Subject: Driverless scrubber-dryer for our warehouse fleet

Hello,

We rent cleaning machines to warehouses. Night staff are hard to find, so we want a driverless floor scrubbing robot that washes and dries the floor alone and can also be driven by hand from behind. We would take 400 a year.

The floors are flat concrete with pallet splinters, film and strapping on them. Small litter must be picked up and large pieces pushed aside. We need 109 L of clean water on board, room for all of it when dirty, and at least 3,400 m² an hour at top speed. Our chargers are 36 V. It should run 6 hours at its lightest setting.

It must pass a 1.1 m door, stand in a goods lift 1.8 m deep, clear 1.6 m beams and turn round in a 2.2 m aisle. Our mezzanines allow 750 kg with water. It climbs 5 % dock ramps when not cleaning. It has to stop for people and be certifiable to IEC 63327.

Customers are careless. The machine will scrape racking, be wiped down wet and be serviced by untrained hands, so brushes and wearing rubber must change without tools. Scratches shouldn't call for paint. If it dies in an aisle, two people must be able to move it. The battery must come out onto our carts, whose decks adjust from 400 to 500 mm high and whose draw hook is 80 mm wide and 15 mm thick.

We can pay €42,000 a machine, with tooling spread over three years.

I understand that you mill, turn, weld, fold and cut in house, and buy castings, forgings, pressings, extrusions, mouldings in any plastic or rubber, circuit boards and coatings.

Regards,
Fleet purchasing

---

**What the warehouse asks of it**

Water and mass come first. With 109 L aboard, a dry machine may weigh up to 641 kg. I aim for 526 kg, or 635 kg full. The hardest pull is a 5 % ramp with 2 % rolling resistance: 635 × 9.81 × 0.07 = 436 N. The coverage target needs brush width times speed, and the 1.1 m door limits the width. A brush path of 790 mm at 1.35 m/s gives 0.79 × 1.35 × 3,600 = 3,840 m²/h.

**One driven wheel, ahead of the water**

The robot is a tricycle: one steered and driven front wheel, and two idle wheels 880 mm behind it. Two driven rear wheels would also turn on the spot, but they would run on the floor that the brushes have just wetted, and they need a second drive. The front wheel rolls on dry floor.

It steers 90° each way, so the robot can pivot about its rear axle. The front corner then sweeps 1.32 m and the squeegee, swung to its stop, 0.55 m on the other side: 1.87 m in all. With 60° of steering the same turn would take about 2.5 m, too much for the aisle.

**Water wrapped round the batteries**

Six 6 V, 275 Ah AGM batteries give 36 V and weigh 210 kg. Lithium would be far lighter, but the mass limit doesn't demand it and the price speaks against it.

A clean-water tank behind the batteries and the vacuum motor, 610 mm wide and 430 mm high, would need 0.109 / (0.61 × 0.43) = 0.42 m. With the handlebar behind it the robot would be about 1.8 m long, which leaves no room in the lift, and the water would hang behind the rear axle. So the tank is a saddle round a 430 mm wide battery bay, open at the front. The recovery tank sits on top, with its vacuum motor hanging into the rear of the bay.

**Pulling, steering and braking**

The ramp needs 436 N × 0.125 m = 55 N m. A bought 850 W wheel drive with a 25:1 gear and a 250 mm tyre gives 76 N m at 103 rpm.

I take 60 % of the weight on the front wheel, 3.7 kN. Turning its 80 mm wide tyre on dry concrete at standstill takes about 3,700 × 0.7 × 0.028 = 73 N m. A 150 W worm gearmotor, 40:1, and a 17:85 gear pair give 55 N m continuously and 110 N m at peak.

The kingpin runs in two 32008 tapered bearings, 39 mm apart. The peak push of 190 / 0.125 = 1,520 N acts 335 mm below their middle and loads each with about 13 kN. Such a bearing carries about 70 kN at rest.

The rear tyres' centres are only 586 mm apart, which makes a narrow triangle. Speed and braking therefore fall with the steering angle, to 0.1 g across the triangle. From full speed 0.1 g would take 1.35² / (2 × 0.98) = 0.93 m, and the lidars' stop fields must be longer than this. A safety stop's spring brake ignores the steering angle; tipping under it is still to be worked out.

For a dead machine, a lever frees the brake. A 5 mm hexagon key through the front fascia winds the steering straight.

**Litter needs rollers**

Discs scrub well but leave splinters lying. Two opposed 140 mm rollers throw them into a stainless drawer behind. A V-shaped rubber-edged diverter ahead pushes large pieces aside.

Each roller has a 600 W motor lying across the deck and a 2.5:1 ribbed belt, which gives 840 rpm and 6.5 N m. The elastic belt needs no tensioner: the motor drops 10 mm in its slots to fit it. The two roller drives are the same parts turned round.

Parallel links carry the deck. The 2,500 N actuator works on a 78 mm lever, and at worst that lifts 2,500 × 74 / 214 = 860 N against an estimated 610 N of deck. A slot in the lever lets the deck stand on its bristles as they wear by 10 mm.

**Drying in a bend**

The squeegee body is 910 mm wide, 60 mm more than the brushes on each side. It trails on two links and swings 25° each way. Its own actuator lifts it by a cable, which goes slack on the floor so that the squeegee can float. Rollers at the tips fend off racking.

**A tank that the vacuum tries to crush**

At 16 kPa the lid's mouth alone carries 0.43 × 0.49 × 16,000 = 3.4 kN. The recovery tank therefore has an 8 mm wall, against 6 mm for the clean tank. Two welded bulkheads, three ribs and four steel bearers prop it. Whether wall and lid hold, with creep, is to be calculated and tested. Screws go into brass inserts in blind moulded bosses, or through welded tubes, so none of them meets the water.

**Processes for 400 a year**

Tanks and large covers are nine rotomouldings in polyethylene. Their moulds are cheap next to injection tools of that size, and the colour goes right through, so scratches need no paint. Their lengths stray by about 1 %, so the long metal parts screwed to them have slots or wide holes. The camera housings and belt covers are injection moulded in ABS, because cameras and covers need closer fits.

The frame is 70 × 40 × 3 tube in S235, sawn and welded. Taking the full weight as spread over the wheelbase, the moment is 6,230 × 0.88 / 8 = 685 N m. Two rails, weakened by the 22 mm sleeve holes, have about 14,400 mm³, so the stress is 48 MPa. Brackets and deck are laser-cut sheet, folded, welded and, where they aren't stainless, powder coated; pressing tools would not pay. Shafts, hubs and housings are turned.

**Seeing, stopping and wiring**

Two 270° safety lidars stand at opposite corners. A low scanner, six cameras, a ribbon switch in the foam lip and two stop buttons back them up. A safety relay first cuts the drives' torque and closes the brake, then opens the contactor. By hand, the drives run only while a thumb switch on the handlebar is held.

Battery leads are 50 mm², through a 350 A plug and a 200 A fuse. Thin leads rise to the hood through a conduit that stands 20 mm above the tank's shelf, so wash water runs past it. The drive's cable hangs in a level loop that is long enough for both locks. Dirty water comes up a 38 mm hose, and clean water leaves by a shut-off valve, strainer and pump.

**Building and servicing**

The frame is welded and fitted with wheels and steering. Deck and squeegee are built aside and hung on. Then come the clean tank, the recovery tank with its vacuum motor, the computer and the hood over it, the power panel, the batteries, the console and the lid, and last the bumper, diverter and door.

The battery tray slides out at 445 mm, within the carts' range, by a 100 × 24 mm slot for the hook. The vacuum motor comes out by a hatch at the back. The lid's end play is set with nylon spacers picked at assembly.

**Check against the brief**

- **Clean water, 109 L:** not shown yet. An estimated 115 L to the brim, less 2 L of air caught under the roof's rising front and 3 % for moulding stray, leaves 110 L. The model's exact volume is needed, and a larger tank if it falls short. The recovery tank should report full at about 135 L. Both are to be tested by filling.
- **Coverage:** met, 3,840 m²/h without overlap.
- **Six hours at the lightest setting, 36 V:** 36 V met, six hours not proven. 200 usable Ah / 31 A = 6.4 h, but both are estimates; the measured draw must stay under 200 / 6 = 33 A. With every motor at its rating it is under 3 h.
- **Door:** met, 973 mm, or 1,037 mm with the squeegee swung out.
- **Lift:** met, about 1,595 mm, or 1,650 mm with the squeegee swung.
- **Beams:** met, 1,398 mm.
- **Aisle:** met, 1.87 m.
- **Mass:** met, 635 kg.
- **Ramp:** torque met, 55 of 76 N m. Wet grip is to be tested. The diverter's rubber will drag at the foot of the ramp, where it must bend by 0.05 × 370 − 3 = 15.5 mm; if trials show too much drag, the diverter must lift.
- **Litter and drying:** to be tested.
- **Wiping down wet:** open. Splash ratings of screen, switches, speakers and fan must be settled and tested.
- **No tools:** met for brushes, side skirts, the diverter strip and the squeegee's blades, end pads and wings. Missed for the tyres, which need tools. An ordinary thumb screw, 11.5 mm high, would stand 4 mm out past the wall rollers on the end pads. Pads, wings and strip therefore have knurled screws with bevelled heads only 4 mm high, which stay at least 3 mm inside the wall rollers or the ends of the diverter's band. Whether those on the diverter catch film, or a rack's foot met at a slant, is to be tested. Could you accept the tyres as a workshop job, since the machine must be jacked up for them?
- **Scratches:** met on the moulded covers; painted steel can still chip. Where steel can meet racking, as on the diverter's band, the lidar brackets and guards and the door's hinge and pull, it is therefore bare stainless, which costs more.
- **Moving a dead machine:** provided for, effort to be tested. Winding from full lock takes 50 turns, and without power lowered rollers and squeegee stay down and drag. If two people can't push it so, the lifts need a hand release.
- **Battery cart:** height and hook size met, strength missed. At 0.2 friction the batteries pull 410 N, and if the hook bears on the 16 × 2 mm lip over the slot, this reaches 410 × 76 / 12 / 10.7 = 240 MPa, past its yield. The lip must be thicker, then tested under load.
- **Stopping for people, IEC 63327:** to be tested. A post ahead of the low scanner would shade about 17° of its view, so a C-shaped bracket of 4 mm steel holds the scanner from behind. Its arm is 120 mm wide and reaches 71 mm forward, and bends for good only at 320 mm³ × 235 MPa / 71 mm = 1,060 N on its tip. A push from the front bears on the bumper's wall behind it.
- **Price:** not costed; a sum against €42,000, with tooling over 1,200 machines, is due before release. AGM batteries, a single drive, rotomoulding and laser-cut sheet serve it.

The model below still has the thin tray lip, and tyres that need tools. I won't release it until the lip is thicker and you have said whether the tyres may stay a workshop job.

design.py (build123d, millimetres) builds the pieces and their assembly, and ends with product, the parts list, where each made piece names the folder of its shop programs. Its other words: bodies: what moves as one, the first standing still; joins: how the copies of a body hold; joints: a tree, each at 0 in the pose drawn; flexible: thin and springy; stops: copies that meet at the end of a range; loops: pins that close a linkage; couples: gears, screws, belts and cables; rolls: how it runs on the floor; springs: their two ends; cables: drawn only; order: each copy with the way it comes from, and how far; show: about six seconds of the product at work; along: threaded on before the wire is fixed; bends: pressed aside as the other moves; yearly: how many are made in a year; spec: the ratings, loads, sizes and flows of such a product; drives: what moves each axis; tools: tool points with their payload. Part 1 of 7:

FILE: design.py
"""The robot drives toward -y and +x is its left side. The origin lies on the floor under the steering axis.
Outlines are lists of (u, v) or (u, v, corner radius)."""

import math
from contextlib import suppress
from copy import deepcopy
from functools import cache

from build123d import *


# ---------------------------------------------------------------- sizes: body
TOP, BOTTOM, REAR = 1360, 445, 1070
HALF, FACE_HALF, BEVEL = 342, 283, 92  # half widths over the brow and of the front face; depth of the bevel between them
FLANK, STEP_1, STEP_2, STEP_DRAFT = 305, 325, 345, 30  # half widths of the side and of its two raised steps
FRONT_R, FRONT_AXIS = 2800, (2451, 230)  # the front is one arc
TOP_FRONT_R, TOP_REAR_R, EDGE_R, NOOK_R = 125, 100, 10, 4
TANK_WALL, VACUUM_WALL, COVER_WALL = 6, 8, 5  # of the solution tank, the recovery tank and the covers
NOOK = {TANK_WALL: 7, VACUUM_WALL: 7, COVER_WALL: NOOK_R}  # the tanks' inside corners are rounded more, so that they mould evenly and don't crack
MELT = {TANK_WALL: (0.7, 0.6), VACUUM_WALL: (1.5, 0.7), COVER_WALL: (0, 0)}  # by so much the melt rounds a corner more, and an edge less
ROTO_SCATTER = 0.01  # the share by which a rotomoulding's lengths stray from one to the next
SEAM_Z, SEAM_KNEE, SEAM_RISE, SEAM_R = 875, 612, 2, 1000  # the tanks' seam is level behind the knee and rises so many degrees before it
TANK_BACK, LEDGE_BACK, LEDGE_Z = 850, 925, 1060
BROW_RIM = [(-194, 800), (-50, 1252, 40), (1000, 1252), (1000, 800)]
BROW_FOOT = [(-120, 800), (18, 1235, 15), (1000, 1235), (1000, 800)]
UPPER_STEP = [(108, 800), (156, 998, 110), (900, 982), (900, 800)]
STEP_RIM_R, BLEND_R = 16, 14
PILLAR_CORNER, PILLAR_SPLAY, PILLAR_LEAN, PILLAR_TOP = (STEP_2, 849, 1008), 55, 14, 63  # where its front and top facets meet, and their angles
LOWER_STEP_1 = [(0, 300), (156, 1000), (1200, 1000), (1200, 300)]
LOWER_STEP_2 = [(122, 300), (236, 768, 70), (845, 752), (850, 1000), (1200, 1000), (1200, 300)]  # its rear edge stands upright
SHELF = [(LEDGE_BACK + 4, 918), (REAR, SEAM_Z)]
BAY_HALF, BAY_END = 215, 890  # battery bay
BAY_RIB, BAY_RIB_Y = (45, 36, 18), (-28, 140, 405, 580)  # upright grooves stiffen the bay's walls: depth of the vee, half width, radius at its root
BEARER, BEARER_TAB, BEARER_SCREW_X = (60, 25, 3), (46, 48, 34), (60, 180)  # channel: wide, high, thick; tab: wide, long, its bolt's drop
BEARER_Y = range(30, 700, 220)  # four bearers hold the recovery tank's floor against its water and its vacuum
DRAIN_CHANNEL, DRAIN_NOTCH = (268, 800, 978), (722, 770)  # inner x, front y, rear y; front y and floor of its upper notch
DRAIN_TONGUE = [(876, 520, 19), (914, 520, 19), (914, SEAM_Z), (876, SEAM_Z)]  # the hose is looped round it
HATCH, HOSE_CHANNEL = (170, 620), (55, 1000)  # half width and sill of the bay's rear opening; half width and floor of the suction hose's channel
REAR_COVER, REAR_COVER_SCREWS = (220, 600, 185, 940, 1.5), (205, (660, 835))  # half width, foot, its top flange's half width and front, thick; x and z of its screws
BAFFLE_Y, BAFFLE_T, BAFFLE_LAP, BAFFLE_Z = (320, 545), 20, 120, (925, 1095)  # two bulkheads prop the recovery tank's sides and rim against the vacuum
FRONT_RIB_X, FRONT_RIB_BACK = 115, 180  # two ribs of the same plate prop its front wall
REAR_RIB_X, REAR_RIB_TOP = 27, 1210  # a third stands over the last bearer, between float cage and basket
FILLER_X, FILLER_CAP = 225, (70, 50)  # a vented cap on each side of the hatch
CAMERA_NOTCH = (255, 742, 1224)  # inner x, front y, top
HOOD_FOOT, HOOD_LEAN, HOOD_GAP = (12, 1008), 13.5, 4
DOOR_FOOT, DOOR_LEAN, DOOR_GAP = (-230, BOTTOM), 8.3, 8
RAMP = [(336, DOOR_GAP + 12), (FLANK, 100)]  # the lower tank flares out to meet the door
HINGE_AXIS, HINGE_SPAN, HINGE_PLATE, HINGE_T, DOOR_OPEN = (-331, -85), (150, 380), 50, 3, 110
LEAF_T, LEAF_ROOT, LEAF_FOOT, DOOR_INSERT_X = 5, (195, 335), (110, 420), 295  # the leaf's bend and its foot, measured up the door; the foot lies in the door's gap
LEAF_SCREW = (6, 16, 12, 1.5)  # thread, length, and a head so wide and low that it lies in that gap too
HINGE_LUG_Z, HINGE_LUG_T, HINGE_TAIL, KNUCKLE_D, HINGE_PIN_D, HINGE_GRIP = (621, 765), 6, 16, 16, 8, 150.4
EYE_X, EYE_Z, EYE_D, EYE_SEAT, EYE_DEPTH, PUPIL_D = 225, 795, 103, 94, 32, 46
EYE_BOARD_D, EYE_SCREW_R, EYE_PLUG_X, BOARD_T = 92, 41, 10, 1.6
LIGHT_BAR, CORNER_LAMP, LIGHT_Z = (522, 16), (80, 14), 460
LID_SPAN, LID_SEAT_Z, LID_GAP = (130, 735), 1285, 5
LID_AXIS, LID_R, LID_BLOCK, LID_NOTCH, LID_OPEN = (-287, 1325), 35, 50, 58, 108
LID_BLOCK_SECTION = [(-41, LID_SEAT_Z - LID_AXIS[1]), (LID_R, LID_SEAT_Z - LID_AXIS[1]), (LID_R, LID_R, LID_R), (-5, LID_R), (-20, 31.4), (-30, 22), (-41, -22)]
LID_MOUTH = (430, 490, 40)
LID_RIB, LID_RIB_PITCH = (400, 44, 35), 120  # grooves stiffen the skin over the mouth: long, wide, deep
LATCH_Y, LATCH_OPEN = (285, 625), 70
SCOOP, SCOOP_SECTION = (465, 1268, 16), [(-130, 60), (130, 60), (50, 0, 50), (-50, 0, 50)]  # finger scoop under the lid's edge: y, z and slope of its floor
LID_STAY, LID_TETHER, DOOR_STAY = (-60, 230), (150, 950), (-100, 390)  # where the cords are fixed
BEACON = (-226, 34)
POD_CENTRE, POD_TILT, POD_DEPTH, POD_BLEND = (-243, 1182), 14, 130, 5
SHELL, DRAFT = 3, 0.018  # wall of the ABS mouldings, and their draft as a slope
CORNER_R = SHELL / 2  # of their inside corners
POD_FACE = [(-122, -79, 8), (122, -79, 8), (146, 79, 8), (-146, 79, 8)]
POD_ROOT = [(-215, -116, 8), (215, -116, 8), (164, 53, 8), (-164, 53, 8)]
POD_FUNNELS = [([(-86, -62), (58, -62), (58, 62), (-86, 62)], [(-62, 8), (36, 8), (36, 42), (-62, 42)], 40),
               ([(68, -62), (112, -62), (130, 62), (68, 62)], [(80, -44), (110, -44), (110, 54), (80, 54)], 28)]
POD_CAMERAS = [(-13, 25, 40, 0), (95, 5, 28, 90), (-108, -16, 0, 90)]  # across, up, depth, turn
POD_ROUND, POD_WELLS, POD_WELL_Z, POD_WELL_D, POD_WELL_FLOOR = (-112, 56, 24), (-48, 24), 1160, 9, 4
POD_PORTS = [(-13, 1226, 22), (95, 1182, 70), (-104, 1156, 70), (-112, 1238, 22)]  # holes in the hood behind the cameras: x, z, diameter
CAMERA, CAMERA_SCREWS = (90, 25, 25), 45
HOUSING_BASE = [(749, 1067), (918, 1067), (887, 1217), (749, 1217)]
HOUSING_FOOT = [(829, 1067), *HOUSING_BASE[1:3], (772, 1217)]
HOUSING_FACE = [(860, 1094), (905, 1094), (860, 1210), (815, 1210)]
HOUSING_FUNNEL = [(753, 1071), (819, 1071), (770, 1200), (753, 1200)]
HOUSING_X, FUNNEL_DEPTH, SIDE_CAMERA = (308, 338), 27, (860, 1152, 21)
LOOM_PORT = (40, 975)  # where the leads leave the console's underside
CONSOLE_HALF, CONSOLE_BACK, BAR_Y, BAR_Z, BAR_D, BAR_HALF, BAR_SLOT, GRIP_L = 130, 1080, 1120, 1104, 22, 326, (965, 30), 120
TILLER_Y, TILLER_TURN, STEM_Y, STEM_HALF, STEM_T, COLLAR = 1000, 15, 1048, 60, 4, (40, 30)  # the handlebar steers about an upright pivot
TILLER_FOOT, TILLER_HOLES, BACKING_T = (160, 50), (136, 30), 3  # the pivot is bolted through the console's wall to a steel plate
SWITCH_PANEL, SWITCH_OPENING, SWITCH_Z = (236, 124, 2), (190, 90, 10), 1000
SCREEN_SLOPE, SCREEN = [(CONSOLE_BACK, 1177), (972, 1378)], (200, 160, 170, 130)
CONSOLE_SIDE = [(TANK_BACK, LEDGE_Z + 4), (LEDGE_BACK, LEDGE_Z + 4), (LEDGE_BACK, 926), (CONSOLE_BACK, 926),
                (CONSOLE_BACK, BAR_Z - BAR_SLOT[1]), (BAR_SLOT[0], BAR_Z - BAR_SLOT[1]), (BAR_SLOT[0], BAR_Z + BAR_SLOT[1]),
                (CONSOLE_BACK, BAR_Z + BAR_SLOT[1]), *SCREEN_SLOPE, (915, 1378), (TANK_BACK, 1345)]
HOSE_D, HOSE_RIB, HOSE_PITCH = 38, 45, 12
DRAIN_HOSE = [(296, 850, 868), (296, 850, 790, 120), (328, 850, 640, 120), (328, 850, 478, 49), (328, 950, 478, 49), (328, 950, 1040, 200), (338, 988, 1245)]
SIGHT_X, SIGHT_Z, SIGHT_D = -280, (480, 1020), 14  # the clear tube up the back: its elbow and its clip

# ---------------------------------------------------------------- sizes: bumper, guards, diverter
BUMPER_IN, BUMPER_TOP, BUMPER_BOTTOM, BUMPER_FACE = 230, 360, 122, -341
BUMPER_PLAN = [(274, -372), (338, -252), (338, 200), (BUMPER_IN, 200), (BUMPER_IN, -165), (160, -235)]
BUMPER_SIDE = [(-362, BUMPER_TOP), (142, BUMPER_TOP), (98, 147, 110), (-145, 147), (-152, BUMPER_BOTTOM), (BUMPER_FACE, BUMPER_BOTTOM), (BUMPER_FACE, 227)]
BUMPER_POCKET = [(-215, 243, 25), (-26, 243, 35), (8, 420), (-215, 420)]
SCANNER_RECESS, LIDAR_NOTCH = (76, -275, 288), (208, -240, 309)
LIP_RIM, LIP_CROWN, LIP_Z = [(316, -399, 10), (366, -250)], [(298, -360, 10), (348, -250)], (148, 162)
LIP_BLEND = 7
LIP_RAIL = [(288, -352, 8), (340, -254, 4), (250, -254, 4), (230, -300, 10)]  # 47 of foam lie ahead of it
RIBBON, RIBBON_SKIN = (4, 16), 8  # the ribbon switch lies in a slot, so far behind the foam's nose
GUARD_IN = 250
LEFT_GUARD = [(600, 366), (1100, 366), (1070, 200), (900, 200), (600, 295)]
RIGHT_GUARD = [(698, 366), (945, 366), (985, 302), (1090, 302), (1062, 196), (900, 196), (790, 222)]
RIGHT_GUARD_STEP = (292, 280)
VEE_CENTRE, VEE_R, VEE_ANGLE, VEE_LEG, VEE_Z, VEE_BAND = -193, 170, 45, 510, 95, 88  # its nose lies 28 behind the lip's
LIDAR, LIDAR_Z, SCANNER_Y = (270, -318), 336, -310
SCANNER_BRACKET, SCANNER_FEET = (4, 64, 60), [(0, -338), (-46, -290), (46, -290)]  # thick, clear height, half width; places of its screws
BUMPER_PORT_Z, RIBBON_PORT = 230, (200, LIP_RIM[0][1] + RIBBON_SKIN + RIBBON[0] / 2)

# ---------------------------------------------------------------- sizes: frame
TUBE = (40, 70, 3, 4)  # wide, high, wall, corner
FRAME_HALF, FRAME_FRONT, FRAME_REAR, FRAME_Z, FLOOR_T = 262, -255, 980, 372, 3
FRAME_IN, FRAME_TOP, FRAME_MID = FRAME_HALF - TUBE[0], FRAME_Z + TUBE[1], (FRAME_FRONT + FRAME_REAR) / 2
CROSS_Y = (150, 580)
NOSE_Z, NOSE_T, NOSE_HALF, NOSE_RIB = 330, 8, 110, (10, 28)
SLEEVE_D, SLEEVE_WALL = 22, 2.5  # the tank's bolts clamp the rails through welded sleeves, which are wide enough for them to follow the tank
TANK_BOLT_Y, TANK_SLOT_W, TANK_BOLT_WASHER = (-100, 330, 670), 11, (9, 28, 3)  # the floor plate's slots are narrower than the inserts; ISO 7094 washers bridge the sleeves
HANGER_NOTCH = (44, 5, 2)  # clears the front tank bolt's washer: wide, deep, corner
HANGER = [(-150, FRAME_Z), (70, FRAME_Z), (70, 265), (-30, 150), (-30, 90), (-120, 90), (-120, 140), (-150, 170)]
LINK_BRACKET = [(134, FRAME_Z), (245, FRAME_Z, 6), (245, 232, 15), (205, 232, 15), (134, 350)]
LUG_EYE = 27
LEG_T, LEG = 10, [(700, FRAME_Z), (965, FRAME_Z), (925, 55, 30), (835, 55, 30), (733, 195, 20)]
BEAM_Y, BEAM_Z = 760, 205
REAR_Y, REAR_D, REAR_X, REAR_W, HUB_D = 880, 184, 264, 58, 160
HUB_BEARING_Z, HUB_CAP_Z = (0, 33), 48
TYRE_BAND_D, TYRE_PRESS = 166, 0.08  # a rear tyre's steel band: its outside, and its interference on the hub's radius
SERVICE_OPENING = [(-100, -185, 20), (175, -185, 20), (175, 110, 20), (-100, 110, 20)]  # over the steering head
BEARINGS = {"6002": (15, 32, 9, 20.4), "6205": (25, 52, 15, 33.6), "32008": (40, 68, 19, 53)}  # bore, outside, width, outside of the inner ring

# ---------------------------------------------------------------- sizes: steered drive
WHEEL_D, WHEEL_W, FORK_HALF, FORK_T, FORK_Z, DRIVE_BOLTS = 250, 80, 63, 8, 264, (66, 38)
MODULE, GEAR_TEETH, PINION_TEETH, GEAR_W, BACKLASH = 2.5, 85, 17, 18, 0.12
GEAR_Z, PINION_X, KINGPIN_D, KINGPIN_BOLT_R = FORK_Z + FORK_T, MODULE * (GEAR_TEETH + PINION_TEETH) / 2, 40, 38
STEER_BEARING_Z = (306, 345)
KINGPIN_THREAD, DRIVE_GLAND, GLAND_D, DRIVE_CABLE_D = (362, 376), (-175, 0), 25, 14
HOUSING_PILOT, MOTOR_PILOT, PINION_BORE, PINION_SHAFT, PINION_L = 88, 40, 18, 20, 34  # both pilots sit in holes that are bored in one set-up
KEYS = {5: (3, 2.3), 6: (3.5, 2.8)}  # DIN 6885: depth in the shaft and in the hub
PINION_KEY, ROLLER_KEY, MOTOR_KEY = (PINION_BORE, 6, 25, 17), (15, 5, 16, 416.5), (14, 5, 12, 418)  # shaft, width, length, middle along the shaft
STEER_BOLT_R, STOP_R, STOP_ANGLE, ENCODER_Z, ENCODER_POST = 53, 75, 104, 380, (0, -75)
STOP_POST, PINION_GUARD = 20, (106, 200, 40, 258)  # height of the stop's sleeve; the guard's ends, half width and bottom
WORM_Z, WORM_END, WORM_KEY = 366, -175, 5  # without power a hexagon key, put in over the bumper, winds the wheel straight: 50 turns from full lock

# ---------------------------------------------------------------- sizes: scrub deck, about its own centre
DECK_Y, DECK_Z, DECK_RAISED, DECK_LIFT = 425, 82, 12, 58
BRUSH_WEAR, DECK_FLOAT = 10, 10  # how far the deck follows worn bristles; the slot that lets it stand on them with its own weight
DECK_HALF, DECK_LONG, DECK_TOP, DECK_T, END_T = 397, 170, 85, 3, 6
ROLLER_Y, ROLLER_D, ROLLER_HALF, MOTOR_Z, MOTOR_D, MOTOR_L = 85, 140, 395, 168, 120, 225
PULLEY_D, MOTOR_PULLEY_D, BELT_X, BELT_W, BELT_T = 80, 32, 413, 12, 2.5
RIBS, RIB_PITCH, RIB_DEPTH, RIB_TIP, RIB_ANGLE = 5, 2.34, 2.1, 0.4, 40  # ISO 9982 section PJ
BELT_TAKE_UP = 10  # the motor is let down so far to fit its elastic belt, and works against the upper ends of its slots
PULLEY_X, CIRCLIPS = (BELT_X - 2, BELT_X + BELT_W + 1), {14: 13.4, 15: 14.3}  # the pulleys' faces; DIN 471 grooves
PULLEY_COLLAR_D = 18.5  # bears on the 6002's inner ring; the keyway cuts clean through it
PULLEY_RELIEF = 1  # off the roller pulley's inner face, which runs over the flange screws' heads
HUB_X, BEARING_X, IDLER_X = 350, (367, 399), 387
IDLER_FACE, IDLER_SPRING, BRUSH_FLOAT = 370, (35, 45, 9), 5  # a wave spring on each idler holds its brush against the drive hub: bore, outside, fitted length
LABYRINTH = 0.5  # the drive hub runs so close to its bearing, to keep string off the seal
END_PLATE = [(-170, -52, 6), (-170, 122, 6), (-108, 122, 8), (-64, 240, 16), (64, 240, 16), (110, 122, 8), (170, 122, 6), (170, -52), (158, -52),
             (158, 73, 73), (12, 73, 73), (12, -52, 6)]
COVER = [(-56, 236, 14), (56, 236, 14), (100, 140, 10), (92, 98, 10), (4, 92, 12), (-46, -50, 40), (-156, -50, 44)]
COVER_DEPTH, COVER_T, COVER_R, COVER_BOSSES = 29, 2.5, 4, [(0, 220), (74, 118), (-101, 68)]
COVER_PANEL = (28, 0.8)  # its sunk panel: border, depth
DOOR_HOLES, SPRAY, SPRAY_BOSS = [(24, 70), (152, 58)], (-145, 64, 16, 760), 10
LINK_PIVOTS, LINK_END, LINK_HALF, LINK_T, LEVER = ((225, 335), (225, 250)), (220, -45), 120.5, 6, 78
PIVOT_GAP, LUG_T, PIN_D, PIN_GRIP = 1.5, 8, 10, 26.4
SHROUD, SHROUD_X, SHROUD_KNEE = [(154, DECK_TOP), (120, DECK_TOP), (62, 237)], (290, 337), 105  # over each motor's flange; its legs widen below the knee
ARM_X, ARM_T, ARM_Z, ARM_OPEN, GUIDE = 438, 6, 97, 100, (426, -203)  # each skirt swings out about its guide pin
ARM_HINGE, ARM_HINGE_TAIL, ARM_LOCK = (36, 50, 4), -120, 16  # the hinge is a channel: its ears' width, height and sheet; its rear end; the thumb screw's length
ARM_HOLES = [(y, ARM_Z + z) for y in (132, 158) for z in (-11, 11)]  # at each end of the end plate
ARM_NOSE = GUIDE[1] - 16.1  # meets the hinge's web when the arm is open
ARM = [(ARM_NOSE, 80, 3), (175, 80, 10), (205, 62, 6), (228, 66, 6), (222, 140, 25), (175, 162, 30), (122, 162, 8), (122, 140, 4), (150, 132, 6), (120, 114, 10), (ARM_NOSE, 114, 3)]
CRANK_PIVOT, CRANK_PIN, SPRING_Z, SKIRT_LIFT = (15, 98), (115, 56), 152, 20
CRANK_STOP, CRANK_TURN = (45, 89), 11  # a dowel of the arm in a slot of the crank
SPRING_X, SPRING_Y = 445, (23, 122)
SKIRT_X, SKIRT_KNEE, SKIRT_TAIL, SKIRT_TURN = 452, 235, 55, 28
SKIRT_SCREW_Y, SKIRT_FRONT, KEYHOLE = (-80, 165), -180, (12, 9)  # the strap's keyholes: eye, and how far it lies behind the screw
SKIRT_LAYERS, SKIRT_STUD = (3, 5, 1), (7, 11, 10)  # carrier, rubber and strap; the shoulder screws' shoulder, head and length of thread
SKIRT_T = sum(SKIRT_LAYERS)
CRANK = [(1, 88, 13), (7, 162, 6), (21, 162, 6), (27, 108, 8), (134, 60, 11), (123, 37, 11)]
SKIRT_CARRIER = [(-218, -30), (400, -30), (400, 40), (145, 40), (136, 70, 8), (102, 70, 8), (93, 40), (-184, 40), (-184, 52), (-218, 52)]
GUIDE_BLOCK, GUIDE_SCREW, SLIDER, SLIDER_Z = (-13, -11, 29, 19.8), (19, 9), 30, 37  # the block's inner, front and rear face and half height, about the pin
TOWER = [(-45, DECK_TOP), (85, DECK_TOP), (40, 226, 16), (0, 226, 16)]
BIN, BIN_HALF, BIN_T = [(172, -22), (172, -40), (264, -40), (264, 80)], 392, 1.5  # a drawer behind the end plates
BIN_SILL, BIN_RAIL, BIN_GUIDE_T = [(157, -20), (171, -20), (171, -40), (192, -40)], [(240, -40), (265, -40), (265, DECK_TOP), (155, DECK_TOP)], 2  # it slides on these
BIN_MOUTH = 68  # the rear roller throws debris in below this

# ---------------------------------------------------------------- sizes: squeegee
SWING_Y, SWING, SWING_NOSE, BLOCK_W, TRAIL_Y, TRAIL_Z, TRAIL = 765, 25, 16, 50, 810, (188, 142), 265
SWING_D, SWING_GRIP, BLOCK_H, SWING_STOP = 16, 145.5, 72, (105, 120)  # the stops meet the upper link so far from the swing axis
SQ_RAISED, SQ_LIFT, SQ_Z, SQ_T, SQ_HALF = 28, 25, 78, 20, 455
BLADE_BEND, SQ_END = 6, (1035, 1056)  # the blades lie over by so much before the casters bear; the rubbers that close the ends
SQ_REAR, SQ_FRONT = (1182, 900), (1122, 1194)  # middle y and radius of each face
BLADE_T, BAND_T, BLADE_SCREWS = 4, 1.5, (-410, -250, -85, 85, 250, 410)
SLEEVE_Y, KNOB, CASTER, CARRIER_HALF = 1152, (62, 1148), (1062, 76, 19), 100
CASTER_SET, JACK_X, JACK_Y = 5, 40, (1130, 1160)  # each caster is set up or down by so much; four screws set pitch and roll
WING_TOP = [(0, 5), (156, 5), (156, -12), (176, -25, 6), (166, -104, 8), (130, -104, 8), (0, -12)]
WING_HOLES, WING_GAP = [(45, 72), (100, 72)], 6  # the wings fend off walls and stay so far above the wet floor
TIP, TIP_PILLAR, WING = (430, 1056), 20, [(372, 903), (462, 1030)]
HOIST_X, HOIST_Z, HOIST_Y, SHEAVE_D, HOIST_L = 0, 345, 1000, 50, 290
ACTUATOR_TUBE, ACTUATOR_ROD, SADDLE_Y = 228, 160, 800

# ---------------------------------------------------------------- sizes: supply, electronics, plumbing
BATTERY, BATTERY_FRONT, TRAY_T, TRAY_HALF, TRAY_SPAN, TRAY_H = (180, 300, 275), -186, 2, 185, (-212, 723), 70
SLIDE_TAPE, BATTERY_STOP, HOLD_DOWN, HOLD_DOWN_SPAN, TIE_ROD_L, POST_H = (150, 40, 1), (20, 25), (40, 12), (-120, 652), 300, 24
TRAY_GUIDE, TRAY_PLAY, TRAY_STOP = (80, 3, 24, 8), 2, (12, 40)  # guide: high, thick, length and width of its flare; stop: thick, high
TRAY_GUIDE_FRONT = -210  # the guides end 8 behind the door, which hangs on the tank and strays with it
WIDE_HOLE_D, HEAVY_WASHER = 11, (6.4, 17, 3)  # tray, power panel and rear cover have 2.5 of room all round each M6; a DIN 7349 washer bridges the hole
PANEL_Z, PANEL_T, PANEL_HALF, PANEL_SPAN, PANEL_EAR = 775, 3, 165, (-100, 370), 36
POWER_UNITS = {"Steering driver": (100, 110, 70, 100, 35), "Traction controller": (-60, 100, 150, 120, 50), "Cleaning driver": (0, 265, 200, 120, 50),
               "Contactor": (-110, -5, 60, 50, 60), "Main fuse": (95, -10, 80, 36, 30), "Fuse box": (95, 34, 60, 30, 25), "Battery plug": (0, -68, 108, 60, 36)}  # x, y, wide, long, high
HOOD_PANEL, HOOD_WINDOW, HOOD_MIDDLE, HOOD_CUT_TILT, HOOD_CUT_DEPTH = (480, 240), (500, 250, 12), 160, 5, 29
HOOD_HOOK, HOOD_STAY, STAY_TUBE = 10, (110, -125), (16, 4, 118)  # the window's upper edge drops so far behind the panel; two screws come up from the bay through tubes
HOOD_PANEL_GAP, FAN, FAN_HOLES, FAN_AT = 6, (60, 25), 50, (190, -120)
HOOD_UNITS = {"Computer": (-120, 35, 180, 120, 60), "Ethernet switch": (-150, -75, 100, 50, 30), "Converter": (150, -72, 100, 56, 35),
              "Safety relay": (10, -72, 60, 50, 60), "Radio modem": (195, 55, 40, 70, 25)}
CONTROL_BOARD, CONTROL_AT, CONTROL_PLUGS, STANDOFF = (140, 100, 5), (80, 45), (50, 38), 10
VACUUM, INLET, CONDUIT, PIPE_D, OUTLET = (-70, 805), (120, 805), (0, -130), 50, (-130, 915)
STANDPIPE_L, INLET_TAIL, VACUUM_HOLES, STRAINER, BATTERY_POST, DRAIN_VALVE = 315, 50, 126, (-180, 205), 115, (-318, 905)
SUPPLY_Z, DRAIN_TEE_X, DRAIN_ELBOW, FITTING_LEG = 350, -144, (-316, -134, 131), 26  # the level of the solution's hose under the frame; the drain's elbow under the bumper
SUCTION_Y, SUCTION_Z = 1044, 699  # the suction hose rises on the centre line, behind the lift cable, and crosses the hatch at this level
CONDUIT_D, CONDUIT_L, UPSTAND = 63, 138, 20  # its mouth stands so far above the shelf that wash water runs off
FULL_Z, LEVEL_D, LEVEL_HOLE = 1130, 17, 23  # the float switch trips at 135 L, before the float cage shuts
GASKET_T, GASKET_SQUEEZED, EXHAUST, EXHAUST_Z, FLOOR_HOLE, FLOOR_HOLE_D = 3, 2.4, (-128, 842), 742, (-120, 805), 130
FLOOR_SLOT = (204, 20)  # cable ways outside the tray's guides: x, width
FLOOR_SLOTS = [(-40, 300), (260, 140)]  # middle y, length


# ---------------------------------------------------------------- features
ADD, CUT, KEEP = Mode.ADD, Mode.SUBTRACT, Mode.INTERSECT
UP, DOWN, AHEAD, BACK, LEFT, RIGHT = (0, 0, 1), (0, 0, -1), (0, -1, 0), (0, 1, 0), (1, 0, 0), (-1, 0, 0)
HERE = [Location()]
CLEAR = {3: 3.4, 4: 4.5, 5: 5.5, 6: 6.6, 8: 9}  # ISO 273 medium
ROOMY = {5: 6.5, 6: 9, 8: 10.5}  # over the inserts of a rotomoulding, whose places stray
THROUGH, THROUGH_TANK = 8, VACUUM_WALL + 2  # a cut this deep passes one wall of a moulding
CLINCH = {5: (6.4, 8.7, 2), 6: (8.7, 11, 4)}  # a self-clinching nut's hole, body and height
RIVET_NUT = {5: (7, 12), 6: (9, 15)}  # hole and length
M5, M6, M8 = (5, 10, 10), (6, 12, 10), (8, 14, 12)  # thread, diameter and length of a rotomoulding's insert; a round-nosed pin of the mould cores its blind pocket
WIDE_M5, WIDE_M6 = (5, 14, 10), (6, 16, 10)  # the tanks' inserts, whose load comes and goes
BOSS_MELT = {TANK_WALL: (0.5, 2.5, 1), VACUUM_WALL: (0.5, 3, 1), COVER_WALL: (0.2, 1, 1)}  # by so much the melt lies thicker on a pin; how wide and high it fills the corner at its root
LEVEL_MELT = {VACUUM_WALL: 1.6}  # and how high on a level face of the thickest wall
PANEL_HOLE = 22.5  # IEC 60947-5-1, for 22 mm buttons and lamps
PRESS, K5, PUSH = 0.01, 0.004, 0.04  # interference on the radius of a bearing seat, of a 15 mm journal (ISO 286 k5), and of a push fit in plastics
STRETCH, BARB = 0.975, 0.5  # a rubber bore's share of what it grips; height of a snap's barb
WASHER_T = {5: 1, 6: 1.6, 8: 1.6}
FIT = 0.02  # off the radius of a pilot or a keyed seat
EDGE_BREAK = 0.2  # on the cut edges of sheet that a hand meets
EYE_T = 2  # of a cord's crimped eye


def sin(degrees):
    return math.sin(math.radians(degrees))


def cos(degrees):
    return math.cos(math.radians(degrees))


def tan(degrees):
    return math.tan(math.radians(degrees))


def side(x):
    return Plane.YZ.offset(x)


def plan(z):
    return Plane.XY.offset(z)


def seat(point, way):
    """The place of a fastener: its z axis points out of the face that it bears on."""
    return Plane(origin=point, z_dir=way).location


def pair(point, way):
    """A seat on the left and its twin on the right."""
    return [seat((s * point[0], *point[1:]), (s * way[0], *way[1:])) for s in (1, -1)]


def sunk(seats, depth):
    return [at * Pos(0, 0, -depth) for at in seats]


def turned_over(seats, depth):
    return [at * Rot(180, 0, 0) for at in sunk(seats, depth)]


def within(places, seats):
    return [place * at for place in places for at in seats]


def twins(x, t):
    """Places for a plate of thickness t on each side, with its inner face at x."""
    return [Pos(x, 0, 0), Pos(-x - t, 0, 0)]


def ring(radius, count, start=0):
    return [(radius * cos(start + 360 * k / count), radius * sin(start + 360 * k / count)) for k in range(count)]


def stadium(w, h):
    return rectangle(w, h, min(w, h) / 2)


def mirrored(half):
    return [*half, *((-p[0], *p[1:]) for p in reversed(half))]


def rectangle(w, h, r=0):
    return [(a * w / 2, b * h / 2, r) for a, b in ((-1, -1), (1, -1), (1, 1), (-1, 1))]


def blended(corners, radii, closed):
    """Lines and arcs through corners, each rounded to its radius."""
    stops = []
    for k, (corner, r) in enumerate(zip(corners, radii)):
        if not r:
            stops.append([corner])
            continue
        a, b = (corners[k - 1] - corner).normalized(), (corners[(k + 1) % len(corners)] - corner).normalized()
        half = a.get_angle(b) / 2
        stops.append([corner + a * r * cos(half) / sin(half), corner + (a + b).normalized() * (r / sin(half) - r), corner + b * r * cos(half) / sin(half)])
    edges = []
    for k, stop in enumerate(stops):
        if len(stop) == 3:
            edges.append(Edge.make_three_point_arc(*stop))
        following = stops[(k + 1) % len(stops)][0]
        if (closed or k + 1 < len(stops)) and (following - stop[-1]).length > 1e-6:
            edges.append(Edge.make_line(stop[-1], following))
    return edges


def outline(points):
    face = Face(Wire(blended([Vector(*p[:2]) for p in points], [p[2] if len(p) > 2 else 0 for p in points], True)))
    return face if face.normal_at().Z > 0 else -face


def beside(path, gap, closed=False):
    """The corners of a path, moved by gap to its left."""
    corners, out = [Vector(*p[:2]) for p in path], []
    for k, corner in enumerate(corners):
        a = corner - corners[k - 1] if k or closed else corners[1] - corner
        b = corners[(k + 1) % len(corners)] - corner if k + 1 < len(corners) or closed else a
        a, b = (Vector(-v.Y, v.X).normalized() for v in (a, b))
        moved = corner + (a + b) * (gap / (1 + a.dot(b)))
        out.append((moved.X, moved.Y, a.cross(b).Z))
    return out


def inset(points, gap):
    """An outline, smaller by gap all round."""
    way = 1 if sum(a[0] * b[1] - b[0] * a[1] for a, b in zip(points, points[1:] + points[:1])) > 0 else -1
    return [(u, v, max(p[2] - math.copysign(1, turn * way) * gap, 0.5) if len(p) > 2 and p[2] else 0) for p, (u, v, turn) in zip(points, beside(points, way * gap, True))]


def folded(path, t, r):
    """The section of a bent sheet: path is one face, the thickness lies to its left, r is the inside radius."""
    far = beside(path, t)
    radii = [(0, 0) if abs(turn) < 1e-9 else (r + t, r) if turn > 0 else (r, r + t) for _, _, turn in far]
    return [(*p, a) for p, (a, _) in zip(path, radii)] + [(u, v, b) for (u, v, _), (_, b) in zip(far, radii)][::-1]


def pad(plane, points, depth, mode=ADD):
    extrude(plane * outline(points), abs(depth), dir=plane.z_dir * math.copysign(1, depth), mode=mode)


def taper(plane, points, depth, far):
    """A solid from one outline to another, depth further on."""
    return Solid.make_loft([(plane * outline(points)).outer_wire(), (plane.offset(depth) * outline(far)).outer_wire()], True)


def brick(x0, x1, y0, y1, z0, z1, mode=ADD):
    with Locations(((x0 + x1) / 2, (y0 + y1) / 2, (z0 + z1) / 2)):
        Box(abs(x1 - x0), abs(y1 - y0), abs(z1 - z0), mode=mode)


def peg(seats, d, z0, z1, mode=ADD):
    with Locations(*sunk(seats, -(z0 + z1) / 2)):
        Cylinder(d / 2, abs(z1 - z0), mode=mode)


def drill(seats, d, depth, above=1):
    peg(seats, d, -depth, above, CUT)


def blind(seats, d, depth):
    """A drilled hole that ends in the drill's point; a thread's core goes on for three pitches."""
    core = d - PITCH[d]
    with Locations(*seats):
        add(Solid.revolve(Plane.XZ * outline([(0, 1), (d / 2, 1), (d / 2, -depth), (core / 2, -depth), (core / 2, -depth - 3 * PITCH[d]), (0, -depth - 3 * PITCH[d] - 0.3 * core)]), 360, Axis.Z), mode=CUT)


def spin(profile, at=Location(), mode=ADD):
    """Revolves (radius, z) corners about the z axis of at."""
    revolve(Plane(at * Rot(90, 0, 0)) * outline(profile), at.z_axis, mode=mode)


def key_plane(key):
    """The floor of a keyseat in a shaft along z."""
    d, w, _, middle = key
    return Plane((d / 2 - KEYS[w][0], 0, middle), x_dir=UP, z_dir=LEFT)


def keyseat(key):
    pad(key_plane(key), stadium(key[2], key[1]), key[1], CUT)


def keyway(key, z0, z1):
    d, w, _, _ = key
    brick(0, d / 2 + KEYS[w][1], -w / 2, w / 2, z0, z1, CUT)


def slot(plane, start, end, w, depth):
    """Cuts a slot with round ends between two centres."""
    run = Vector(end) - Vector(start)
    pad(Plane(plane.location * Pos((Vector(start) + Vector(end)) / 2) * Rot(0, 0, math.degrees(math.atan2(run.Y, run.X)))), stadium(run.length + w, w), depth, CUT)


def stray_slots(seats, w, depth):
    """Slots over the inserts of a rotomoulding: they point to their common middle, and each is as long as its insert strays."""
    middle = sum((at.position for at in seats), Vector()) / len(seats)
    for at in seats:
        u, v, _ = Plane(at).to_local_coords(middle) * ROTO_SCATTER
        slot(Plane(at), (-u, -v), (u, v), w, -depth)


def both_sides(solid):
    return [solid, solid.mirror(Plane.YZ)]


def creases(solid, outside, turn):
    """The outside or the inside edges of a solid at which its faces turn by more than so many degrees."""
    sides, found = {}, []
    for face in solid.faces():
        for edge in face.edges():
            sides.setdefault(edge, []).append(face)
    for edge, faces in sides.items():
        a, b = (face.normal_at(edge @ 0.5) for face in (faces[0], faces[-1]))
        if a.dot(b) < cos(turn) and solid.is_inside(edge @ 0.5 + (a - b).normalized() * 0.2) != outside:
            found.append(edge)
    return found


def brushed(sheet, holes=False):
    """A laser-cut piece with the edges of its outline broken on both faces, and those of its holes too where these lie open."""
    covered = [] if holes else [edge for face in sheet.faces() for wire in face.inner_wires() for edge in wire.edges()]
    t = 2 * sheet.volume / sheet.area
    return sheet.solid().chamfer(EDGE_BREAK, None, [edge for edge in creases(sheet.solid(), True, 60) if edge not in covered and edge.length > 1.5 * t])


def rounded(solid, r, outside=True):
    edges = creases(solid, outside, 1 if outside else 5)
    return solid.fillet(r, edges) if edges else solid


def scooped(form, solid, gap, r):
    """Sinks the finger scoop into the recovery tank's rim, gap deeper than it lies outside."""
    if form is not recovery_tank_form:
        return solid
    y, z, slope = SCOOP
    plane = Plane((HALF, y, z), x_dir=BACK, z_dir=(cos(slope), 0, -sin(slope))).offset(30)
    return rounded(solid.cut(Solid.extrude(plane * outline(inset(SCOOP_SECTION, -gap)), plane.z_dir * -170)).solid(), r)


@cache
def skin(form):
    """The outside of a rotomoulding: its form with the edges rounded."""
    wall, r = ROTOMOULDS[form]
    return scooped(form, rounded(rounded(form().solid(), NOOK[wall], False), r), 0, wall)


def hollow(form):
    """A closed shell of even wall; the melt fills its corners a little."""
    wall, r = ROTOMOULDS[form]
    core = rounded(form().solid(), NOOK[wall] - MELT[wall][1], False)
    for _ in range(8):  # an offset lists its faces in chance order, and a fillet fails on some orders
        with suppress(ValueError):
            shell = skin(form).cut(scooped(form, rounded(deepcopy(core).offset_3d([], -wall), r - wall + MELT[wall][0]), wall, NOOK_R))
            if shell.is_valid:
                return shell
    raise ValueError(f"{form.__name__} can't be hollowed")


def core_pin(size):
    """The blind pocket for an insert."""
    r, long = size[1] / 2, size[2]
    return Solid.revolve(Plane.XZ * outline([(0, 1), (r, 1), (r, -long - r, r), (0, -long - r)]), 360, Axis.Z)


def boss(at, size, wall):
    """The wall runs on unbroken round each pocket."""
    more, wide, high = BOSS_MELT[wall]
    if at.z_axis.is_parallel(Axis.Z):
        high = LEVEL_MELT.get(wall, high)
    r, long = size[1] / 2 + wall + more, size[2]
    return at * Solid.revolve(Plane.XZ * outline([(0, 1 - wall), (r + wide + wide / high, 1 - wall), (r, -wall - high), (r, -long - r, r), (0, -long - r)]), 360, Axis.Z)


@cache
def rotomoulded(form):
    """The piece as it leaves its mould, with the bosses for its inserts."""
    with BuildPart() as moulding:
        add(hollow(form))
        for size, seats in POCKETS[form].items():
            add([boss(at, size, ROTOMOULDS[form][0]) for at in seats])
            add([at * core_pin(size) for at in seats], mode=CUT)
    return moulding.part


def teeth(count):
    """Involute teeth of 20 degrees, one of them on +x."""
    pitch = MODULE * count / 2
    base, tip, root = pitch * cos(20), pitch + MODULE, pitch - 1.25 * MODULE

    def half(r):
        involute = lambda at: math.tan(a := math.acos(min(base / at, 1))) - a
        return math.degrees((math.pi * MODULE / 2 - BACKLASH) / (2 * pitch) + involute(pitch) - involute(r))

    start = max(base, root + 0.38 * MODULE)
    radii = [start + (tip - start) * k / 4 for k in range(5)]
    foot = min(half(start) + math.degrees(0.38 * MODULE / root), 168 / count)
    edges = []
    for k in range(count):
        at = lambda r, a: Vector(r * cos(360 * k / count + a), r * sin(360 * k / count + a))
        for s in (-1, 1):
            flank = Edge.make_spline([at(r, s * half(r)) for r in radii])
            neck = at(root + 0.38 * MODULE, s * half(start))
            edges += [flank, Edge.make_tangent_arc(neck, -neck, at(root, s * foot)), *([Edge.make_line(neck, flank @ 0)] if base > neck.length else [])]
        edges += [Edge.make_three_point_arc(at(tip, -half(tip)), at(tip, 0), at(tip, half(tip))),
                  Edge.make_three_point_arc(at(root, foot), at(root, 180 / count), at(root, 360 / count - foot))]
    return Face(Wire.combine(edges)[0])


# ---------------------------------------------------------------- planes and fastener seats
PITCH = {3: 0.5, 4: 0.7, 5: 0.8, 6: 1, 8: 1.25, 10: 1.5, 20: 2.5, 22: 1, 25: 1.5, 40: 1.5}
DOOR_PLANE = Plane((0, *DOOR_FOOT), x_dir=LEFT, z_dir=(0, sin(DOOR_LEAN), cos(DOOR_LEAN)))  # its y points back from the door
HOOD_PLANE = Plane((0, *HOOD_FOOT), x_dir=LEFT, z_dir=(0, -cos(HOOD_LEAN), sin(HOOD_LEAN))).shift_origin((0, HOOD_FOOT[0] + HOOD_MIDDLE * sin(HOOD_LEAN), HOOD_FOOT[1] + HOOD_MIDDLE * cos(HOOD_LEAN)))
HOOD_PANEL_PLANE = HOOD_PLANE.offset(HOOD_PANEL_GAP)
HOOD_CUT = Plane(HOOD_PLANE.location * Pos(0, (HOOD_PANEL[1] - HOOD_WINDOW[1]) / 2 - HOOD_HOOK, 0) * Rot(-HOOD_CUT_TILT, 0, 0)).offset(-12)  # level when the hood lies on its face
HOOD_SLOT = Plane((CONDUIT[0], CONDUIT[1] + 70, HOOD_FOOT[1] + HOOD_GAP), x_dir=LEFT, z_dir=DOWN), stadium(CONDUIT_D + 7, CONDUIT_D + 147), 22  # the hood comes off past the loom
POD_PLANE = Plane((0, *POD_CENTRE), x_dir=LEFT, z_dir=(0, -cos(POD_TILT), -sin(POD_TILT)))
RAMP_WAY = (Vector(*RAMP[1]) - Vector(*RAMP[0])).normalized()
RAMP_PLANE = Plane(DOOR_PLANE.location * Plane((-RAMP[0][0], RAMP[0][1], 0), x_dir=(RAMP_WAY.X, -RAMP_WAY.Y, 0), z_dir=(-RAMP_WAY.Y, -RAMP_WAY.X, 0)).location)  # the right ramp: forward, up, outward
DECK = Pos(0, DECK_Y, DECK_Z)
DECK_ENDS = [DECK, DECK * Rot(0, 0, 180)]  # the right end is the left one turned round
FRAME_ENDS = [Location(), Pos(0, 2 * FRAME_MID, 0) * Rot(0, 0, 180)]
END_X = DECK_HALF + END_T
LINK_L, LINK_ANGLE = math.hypot(*LINK_END), math.degrees(math.atan2(LINK_END[1], LINK_END[0]))
DECK_LINKS = [Pos(0, *p) * Rot(LINK_ANGLE, 0, 0) for p in LINK_PIVOTS]
TRAIL_LINKS = [Pos(0, TRAIL_Y, TRAIL_Z[0]), Pos(0, TRAIL_Y, TRAIL_Z[1]) * Rot(0, 180, 0)]
TRAIL_HALF, POST_Y, SQ_TOP = BLOCK_W / 2 + PIVOT_GAP + LINK_T, TRAIL_Y + TRAIL, SQ_Z + SQ_T
LEVER_EYE = (DECK_LINKS[0] * Pos(0, 0, LEVER)).position
DECK_EYE, HOIST_EYE = Vector(0, CROSS_Y[1] - TUBE[0] / 2 - LUG_EYE, LEVER_EYE.Z), Vector(HOIST_X, CROSS_Y[1], HOIST_Z)
SHEAVE = Vector(HOIST_X, HOIST_Y - SHEAVE_D / 2, HOIST_Z - SHEAVE_D / 2)


def front_y(z):
    return FRONT_AXIS[0] - math.sqrt(FRONT_R ** 2 - (z - FRONT_AXIS[1]) ** 2)


def on_front(x, z):
    return Plane((x, front_y(z), z), x_dir=LEFT, z_dir=(0, front_y(z) - FRONT_AXIS[0], z - FRONT_AXIS[1])).location


def on_bevel(s, z):
    """The middle of the left (1) or right (-1) front bevel; x runs across it."""
    width = HALF - FACE_HALF
    return on_front(s * (FACE_HALF + width / 2), z) * Pos(0, 0, -BEVEL / 2) * Rot(0, s * math.degrees(math.atan2(BEVEL, width)), 0)


def on_slope(start, end, x, share):
    """A seat on the face above a (y, z) line."""
    (y0, z0), (y1, z1) = sorted((start, end))
    return Plane((x, y0 + share * (y1 - y0), z0 + share * (z1 - z0)), x_dir=LEFT, z_dir=(0, z0 - z1, y1 - y0)).location


def on_arc(face, x, out):
    """A seat on the squeegee's rear (out = 1) or front (-1) face."""
    y, r = face
    rise = math.sqrt(r * r - x * x)
    return seat((x, y - r + rise, SQ_Z + SQ_T / 2), (out * x, out * rise, 0))


def seam_z(y):
    return SEAM_Z + max(SEAM_KNEE - y, 0) * tan(SEAM_RISE)


def vee(gap, leg=VEE_LEG):
    """The diverter's line, gap outside its carrier plate."""
    r = VEE_R + gap
    end = (r * cos(VEE_ANGLE) + leg * sin(VEE_ANGLE), VEE_CENTRE - r * sin(VEE_ANGLE) + leg * cos(VEE_ANGLE))
    return [(-end[0], end[1]), (0, VEE_CENTRE - r / sin(VEE_ANGLE)), end]


def bumper_nose(gap):
    """The bumper's front and its two bevels at the lip, moved out by gap."""
    (x0, y0), (x1, y1) = BUMPER_PLAN[:2]
    return inset(mirrored([(x0 + (y - y0) * (x1 - x0) / (y1 - y0), y) for y in (BUMPER_FACE, y1 + 10)]), -gap)


def unit_seats(units, name):
    x, y, w, _, _ = units[name]
    return [Pos(x + s * (w / 2 + 8), y, 3) for s in (1, -1)]


POWER_PLANE = plan(PANEL_Z)
SCREEN_SEAT = on_slope(*SCREEN_SLOPE, 0, 0.5)
SWITCH_SEAT = Plane((0, CONSOLE_BACK, SWITCH_Z), x_dir=RIGHT, z_dir=BACK).location
TRAY_Z = BOTTOM + SLIDE_TAPE[2]
BATTERY_TOP = TRAY_Z + TRAY_T + BATTERY[2]
FILLERS = [on_slope(*SHELF, s * FILLER_X, 0.5) for s in (-1, 1)]
EYES = [on_front(s * EYE_X, EYE_Z) for s in (1, -1)]
CORNER_LAMPS = [on_bevel(s, LIGHT_Z + 8) for s in (1, -1)]
LIGHT_BAR_SEAT = on_front(0, LIGHT_Z)
LIGHT_BAR_STUDS = [Pos(x, 0, 0) for x in (-220, 0, 220)]
POD_CAMERA_SEATS = [POD_PLANE.location * Pos(x, y, -depth) * Rot(0, 0, turn) for x, y, depth, turn in POD_CAMERAS]
POD_ROUND_SEAT = POD_PLANE.location * Pos(*POD_ROUND[:2], 0)

SIDE_CAMERA_SEATS = [Plane((s * HOUSING_X[1], *SIDE_CAMERA[:2]), x_dir=(0, -sin(SIDE_CAMERA[2]), cos(SIDE_CAMERA[2])), z_dir=(s, 0, 0)).location for s in (1, -1)]
CAMERA_SEATS = turned_over([Pos(s * CAMERA_SCREWS / 2, 0, 0) for s in (1, -1)], CAMERA[2] + SHELL)
LID_BLOCKS = [Pos(LID_AXIS[0], y, LID_AXIS[1]) for y in (LID_SPAN[0] + NOOK[VACUUM_WALL] + LID_BLOCK / 2, LID_SPAN[1] - NOOK[VACUUM_WALL] - LID_BLOCK / 2)]
LID_BLOCK_SEATS = [Pos(x, 0, -18) for x in (-17, 25)]
LATCH_SEAT = Plane((FACE_HALF, 0, TOP), x_dir=(HALF - FACE_HALF, 0, -BEVEL), z_dir=(BEVEL, 0, HALF - FACE_HALF)).location * Pos(24, 0, 0)
LATCH_PIN = (LATCH_SEAT * Pos(0, 0, 10)).position
LATCHES = [Pos(0, y, 0) for y in LATCH_Y]
KEEPER = seat(((FLANK + HALF + 1) / 2, 0, (BROW_FOOT[1][1] + BROW_RIM[1][1]) / 2), (BROW_RIM[1][1] - BROW_FOOT[1][1], 0, FLANK - HALF - 1))  # under the brow
KEEPERS = within(LATCHES, [KEEPER])
WING_WAY = (Vector(*WING[1]) - Vector(*WING[0])).normalized()
WING_PLANE = Plane((*WING[0], 0), x_dir=WING_WAY, z_dir=(WING_WAY.Y, -WING_WAY.X, 0))  # along the left wing, up, outward

TANK_BOLTS = [at for y in TANK_BOLT_Y for at in pair((FRAME_HALF - TUBE[0] / 2, y, FRAME_Z), DOWN)]
BEARERS = [Pos(0, y, seam_z(y)) * Rot(-SEAM_RISE * (y < SEAM_KNEE), 0, 0) for y in BEARER_Y]
BEARER_SEATS, TAB_SEATS = [at for x in BEARER_SCREW_X for at in pair((x, 0, -BEARER[2]), DOWN)], pair((BAY_HALF - BEARER[2], 0, -BEARER_TAB[2]), RIGHT)
BEARER_SCREWS, SEAM_BOLTS = within(BEARERS, BEARER_SEATS), within(BEARERS, TAB_SEATS)
HOOD_INSERTS = pair((*HOOD_STAY, HOOD_FOOT[1] + HOOD_GAP), DOWN)
HOOD_SCREWS = sunk(HOOD_INSERTS, -STAY_TUBE[2])
HOOD_PANEL_SCREWS = [HOOD_PANEL_PLANE.location * Pos(u, v, PANEL_T) for u, v, _ in rectangle(HOOD_PANEL[0] - 24, HOOD_PANEL[1] - 44)]
POD_SCREWS = [seat((x, front_y(POD_WELL_Z) - POD_WELL_FLOOR, POD_WELL_Z), AHEAD) for x in POD_WELLS]
HOUSING_INSERTS = [at for y, z in ((785, 1090), (766, 1170)) for at in pair((CAMERA_NOTCH[0], y, z), LEFT)]
HOUSING_SCREWS = sunk(HOUSING_INSERTS, CAMERA_NOTCH[0] - HOUSING_X[0] + FUNNEL_DEPTH)
CONSOLE_SCREWS = [*pair((24, TANK_BACK + COVER_WALL, 1240), BACK), *pair((80, LEDGE_BACK + COVER_WALL, 985), BACK)]  # driven through the openings for screen and switch panel
TILLER_SCREWS = [seat((x, BAR_SLOT[0] + 4, BAR_Z + z), BACK) for x, z, _ in rectangle(*TILLER_HOLES)]
STEM_SCREWS = [seat((x, STEM_Y + STEM_T, BAR_Z + z), BACK) for x, z, _ in rectangle(48, 34)]
TILLER = Pos(0, TILLER_Y, BAR_Z)
COLLARS = [Plane((s * (BAR_HALF - GRIP_L - 2), BAR_Y, BAR_Z), x_dir=BACK, z_dir=(s, 0, 0)).location for s in (1, -1)]
SWITCH_SCREWS = [SWITCH_SEAT * Pos(u, v, SWITCH_PANEL[2]) for u, v, _ in rectangle(SWITCH_PANEL[0] - 22, SWITCH_PANEL[1] - 24)]
SCREEN_SCREWS = [SCREEN_SEAT * Pos(u, v, 4) for u, v, _ in rectangle(SCREEN[0] - 14, SCREEN[1] - 14)]
STOP_BUTTONS = pair((70, CONSOLE_BACK + SWITCH_PANEL[2], SWITCH_Z), BACK)
SPEAKERS = pair((CONSOLE_HALF, 990, 1183), LEFT)
KEY_SWITCH = [seat((-CONSOLE_HALF, 1015, 1020), RIGHT)]
CONSOLE_PORTS = [seat((*LOOM_PORT, CONSOLE_SIDE[2][1]), DOWN), *pair((CONSOLE_HALF, 885, 1130), LEFT), *(seat((x, BAR_SLOT[0], BAR_Z), BACK) for x in (0, 100))]
LID_SCREWS = within(LID_BLOCKS, LID_BLOCK_SEATS)
LATCH_SEATS = [LATCH_SEAT * Pos(0, y, 3) for y in (-21, 21)]
LATCH_SCREWS = within(LATCHES, LATCH_SEATS)
HINGE_PLATES = [RAMP_PLANE.location * Pos(0, HINGE_SPAN[0] + HINGE_PLATE / 2, 0), RAMP_PLANE.location * Pos(0, HINGE_SPAN[1] - HINGE_PLATE / 2, HINGE_T) * Rot(180, 0, 0)]
HINGE_HOLES = [(-28, 8), (-68, -10)]
HINGE_SCREWS = [RAMP_PLANE.location * Pos(u, end + s * (HINGE_PLATE / 2 + v), HINGE_T) for end, s in zip(HINGE_SPAN, (1, -1)) for u, v in HINGE_HOLES]
LEAF_SCREWS = [DOOR_PLANE.location * seat((-DOOR_INSERT_X, LEAF_T, sum(LEAF_FOOT) / 2 + 94 * (k - 1.5)), BACK) for k in range(4)]
PULL_SCREWS = [DOOR_PLANE.location * seat((DOOR_INSERT_X, 2, z), BACK) for z in (195, 335)]
CATCH = DOOR_PLANE.location * seat((270, 0, 265), BACK)
DOOR_PORT = DOOR_PLANE.location * seat((-185, 0, 400), BACK)
CLIP_SCREWS = [seat((x, LEDGE_BACK + 2, z), BACK) for x, z in ((DRAIN_HOSE[4][0] - 45, 975), (SIGHT_X + 18, SIGHT_Z[1]))]
STAY_INSERTS = [seat((*LID_STAY, LID_SEAT_Z + LID_GAP), DOWN), DOOR_PLANE.location * seat((DOOR_STAY[0], 0, DOOR_STAY[1]), BACK)]
VENTS = [seat((s * FAN_AT[0], FAN_AT[1], HOOD_FOOT[1] + HOOD_GAP), DOWN) for s in (1, -1)]
FAN_SCREWS = [Pos(u, v, 0) * VENTS[0] for u, v, _ in rectangle(FAN_HOLES, FAN_HOLES)]
VACUUM_SCREWS = [seat((VACUUM[0] + u, VACUUM[1] + v, SEAM_Z - GASKET_SQUEEZED - 6), DOWN) for u, v, _ in rectangle(VACUUM_HOLES, VACUUM_HOLES)]
LEVEL_SWITCHES = [seat((-BAY_HALF, 800, 500), LEFT), seat((-195, TANK_BACK, FULL_Z), BACK)]
COVER_BOLTS = [at for z in REAR_COVER_SCREWS[1] for at in pair((REAR_COVER_SCREWS[0], REAR + REAR_COVER[4], z), BACK)]
PANEL_SCREWS = [at for y in (PANEL_SPAN[0] + 10, PANEL_SPAN[1] - PANEL_EAR + 10) for at in pair((BAY_HALF - PANEL_T, y, PANEL_Z + 72), RIGHT)]
POWER_SCREWS = within([POWER_PLANE.location], [at for name in POWER_UNITS for at in unit_seats(POWER_UNITS, name)])
HOOD_UNIT_SCREWS = within([HOOD_PANEL_PLANE.offset(PANEL_T).location], [at for name in HOOD_UNITS for at in unit_seats(HOOD_UNITS, name)])
CONTROL_HOLES = [p[:2] for p in rectangle(CONTROL_BOARD[0] - 2 * CONTROL_BOARD[2], CONTROL_BOARD[1] - 2 * CONTROL_BOARD[2])]
STANDOFFS = [HOOD_PANEL_PLANE.location * Pos(CONTROL_AT[0] + u, CONTROL_AT[1] + v, 0) for u, v in CONTROL_HOLES]
EYE_SEATS = turned_over([Pos(0, s * EYE_SCREW_R, 0) for s in (1, -1)], EYE_DEPTH + BOARD_T)
TRAY_HOLES = pair((SLIDE_TAPE[0], BATTERY_FRONT - BATTERY_STOP[0] / 2, BOTTOM), UP)
TRAY_WASHERS = sunk(TRAY_HOLES, -SLIDE_TAPE[2] - TRAY_T - BATTERY_STOP[1])
TIE_RODS = [Pos(0, BATTERY_FRONT + k * (BATTERY[1] + 2) - 1, TRAY_Z + TIE_ROD_L) for k in (1, 2)]  # where the corners of four batteries meet
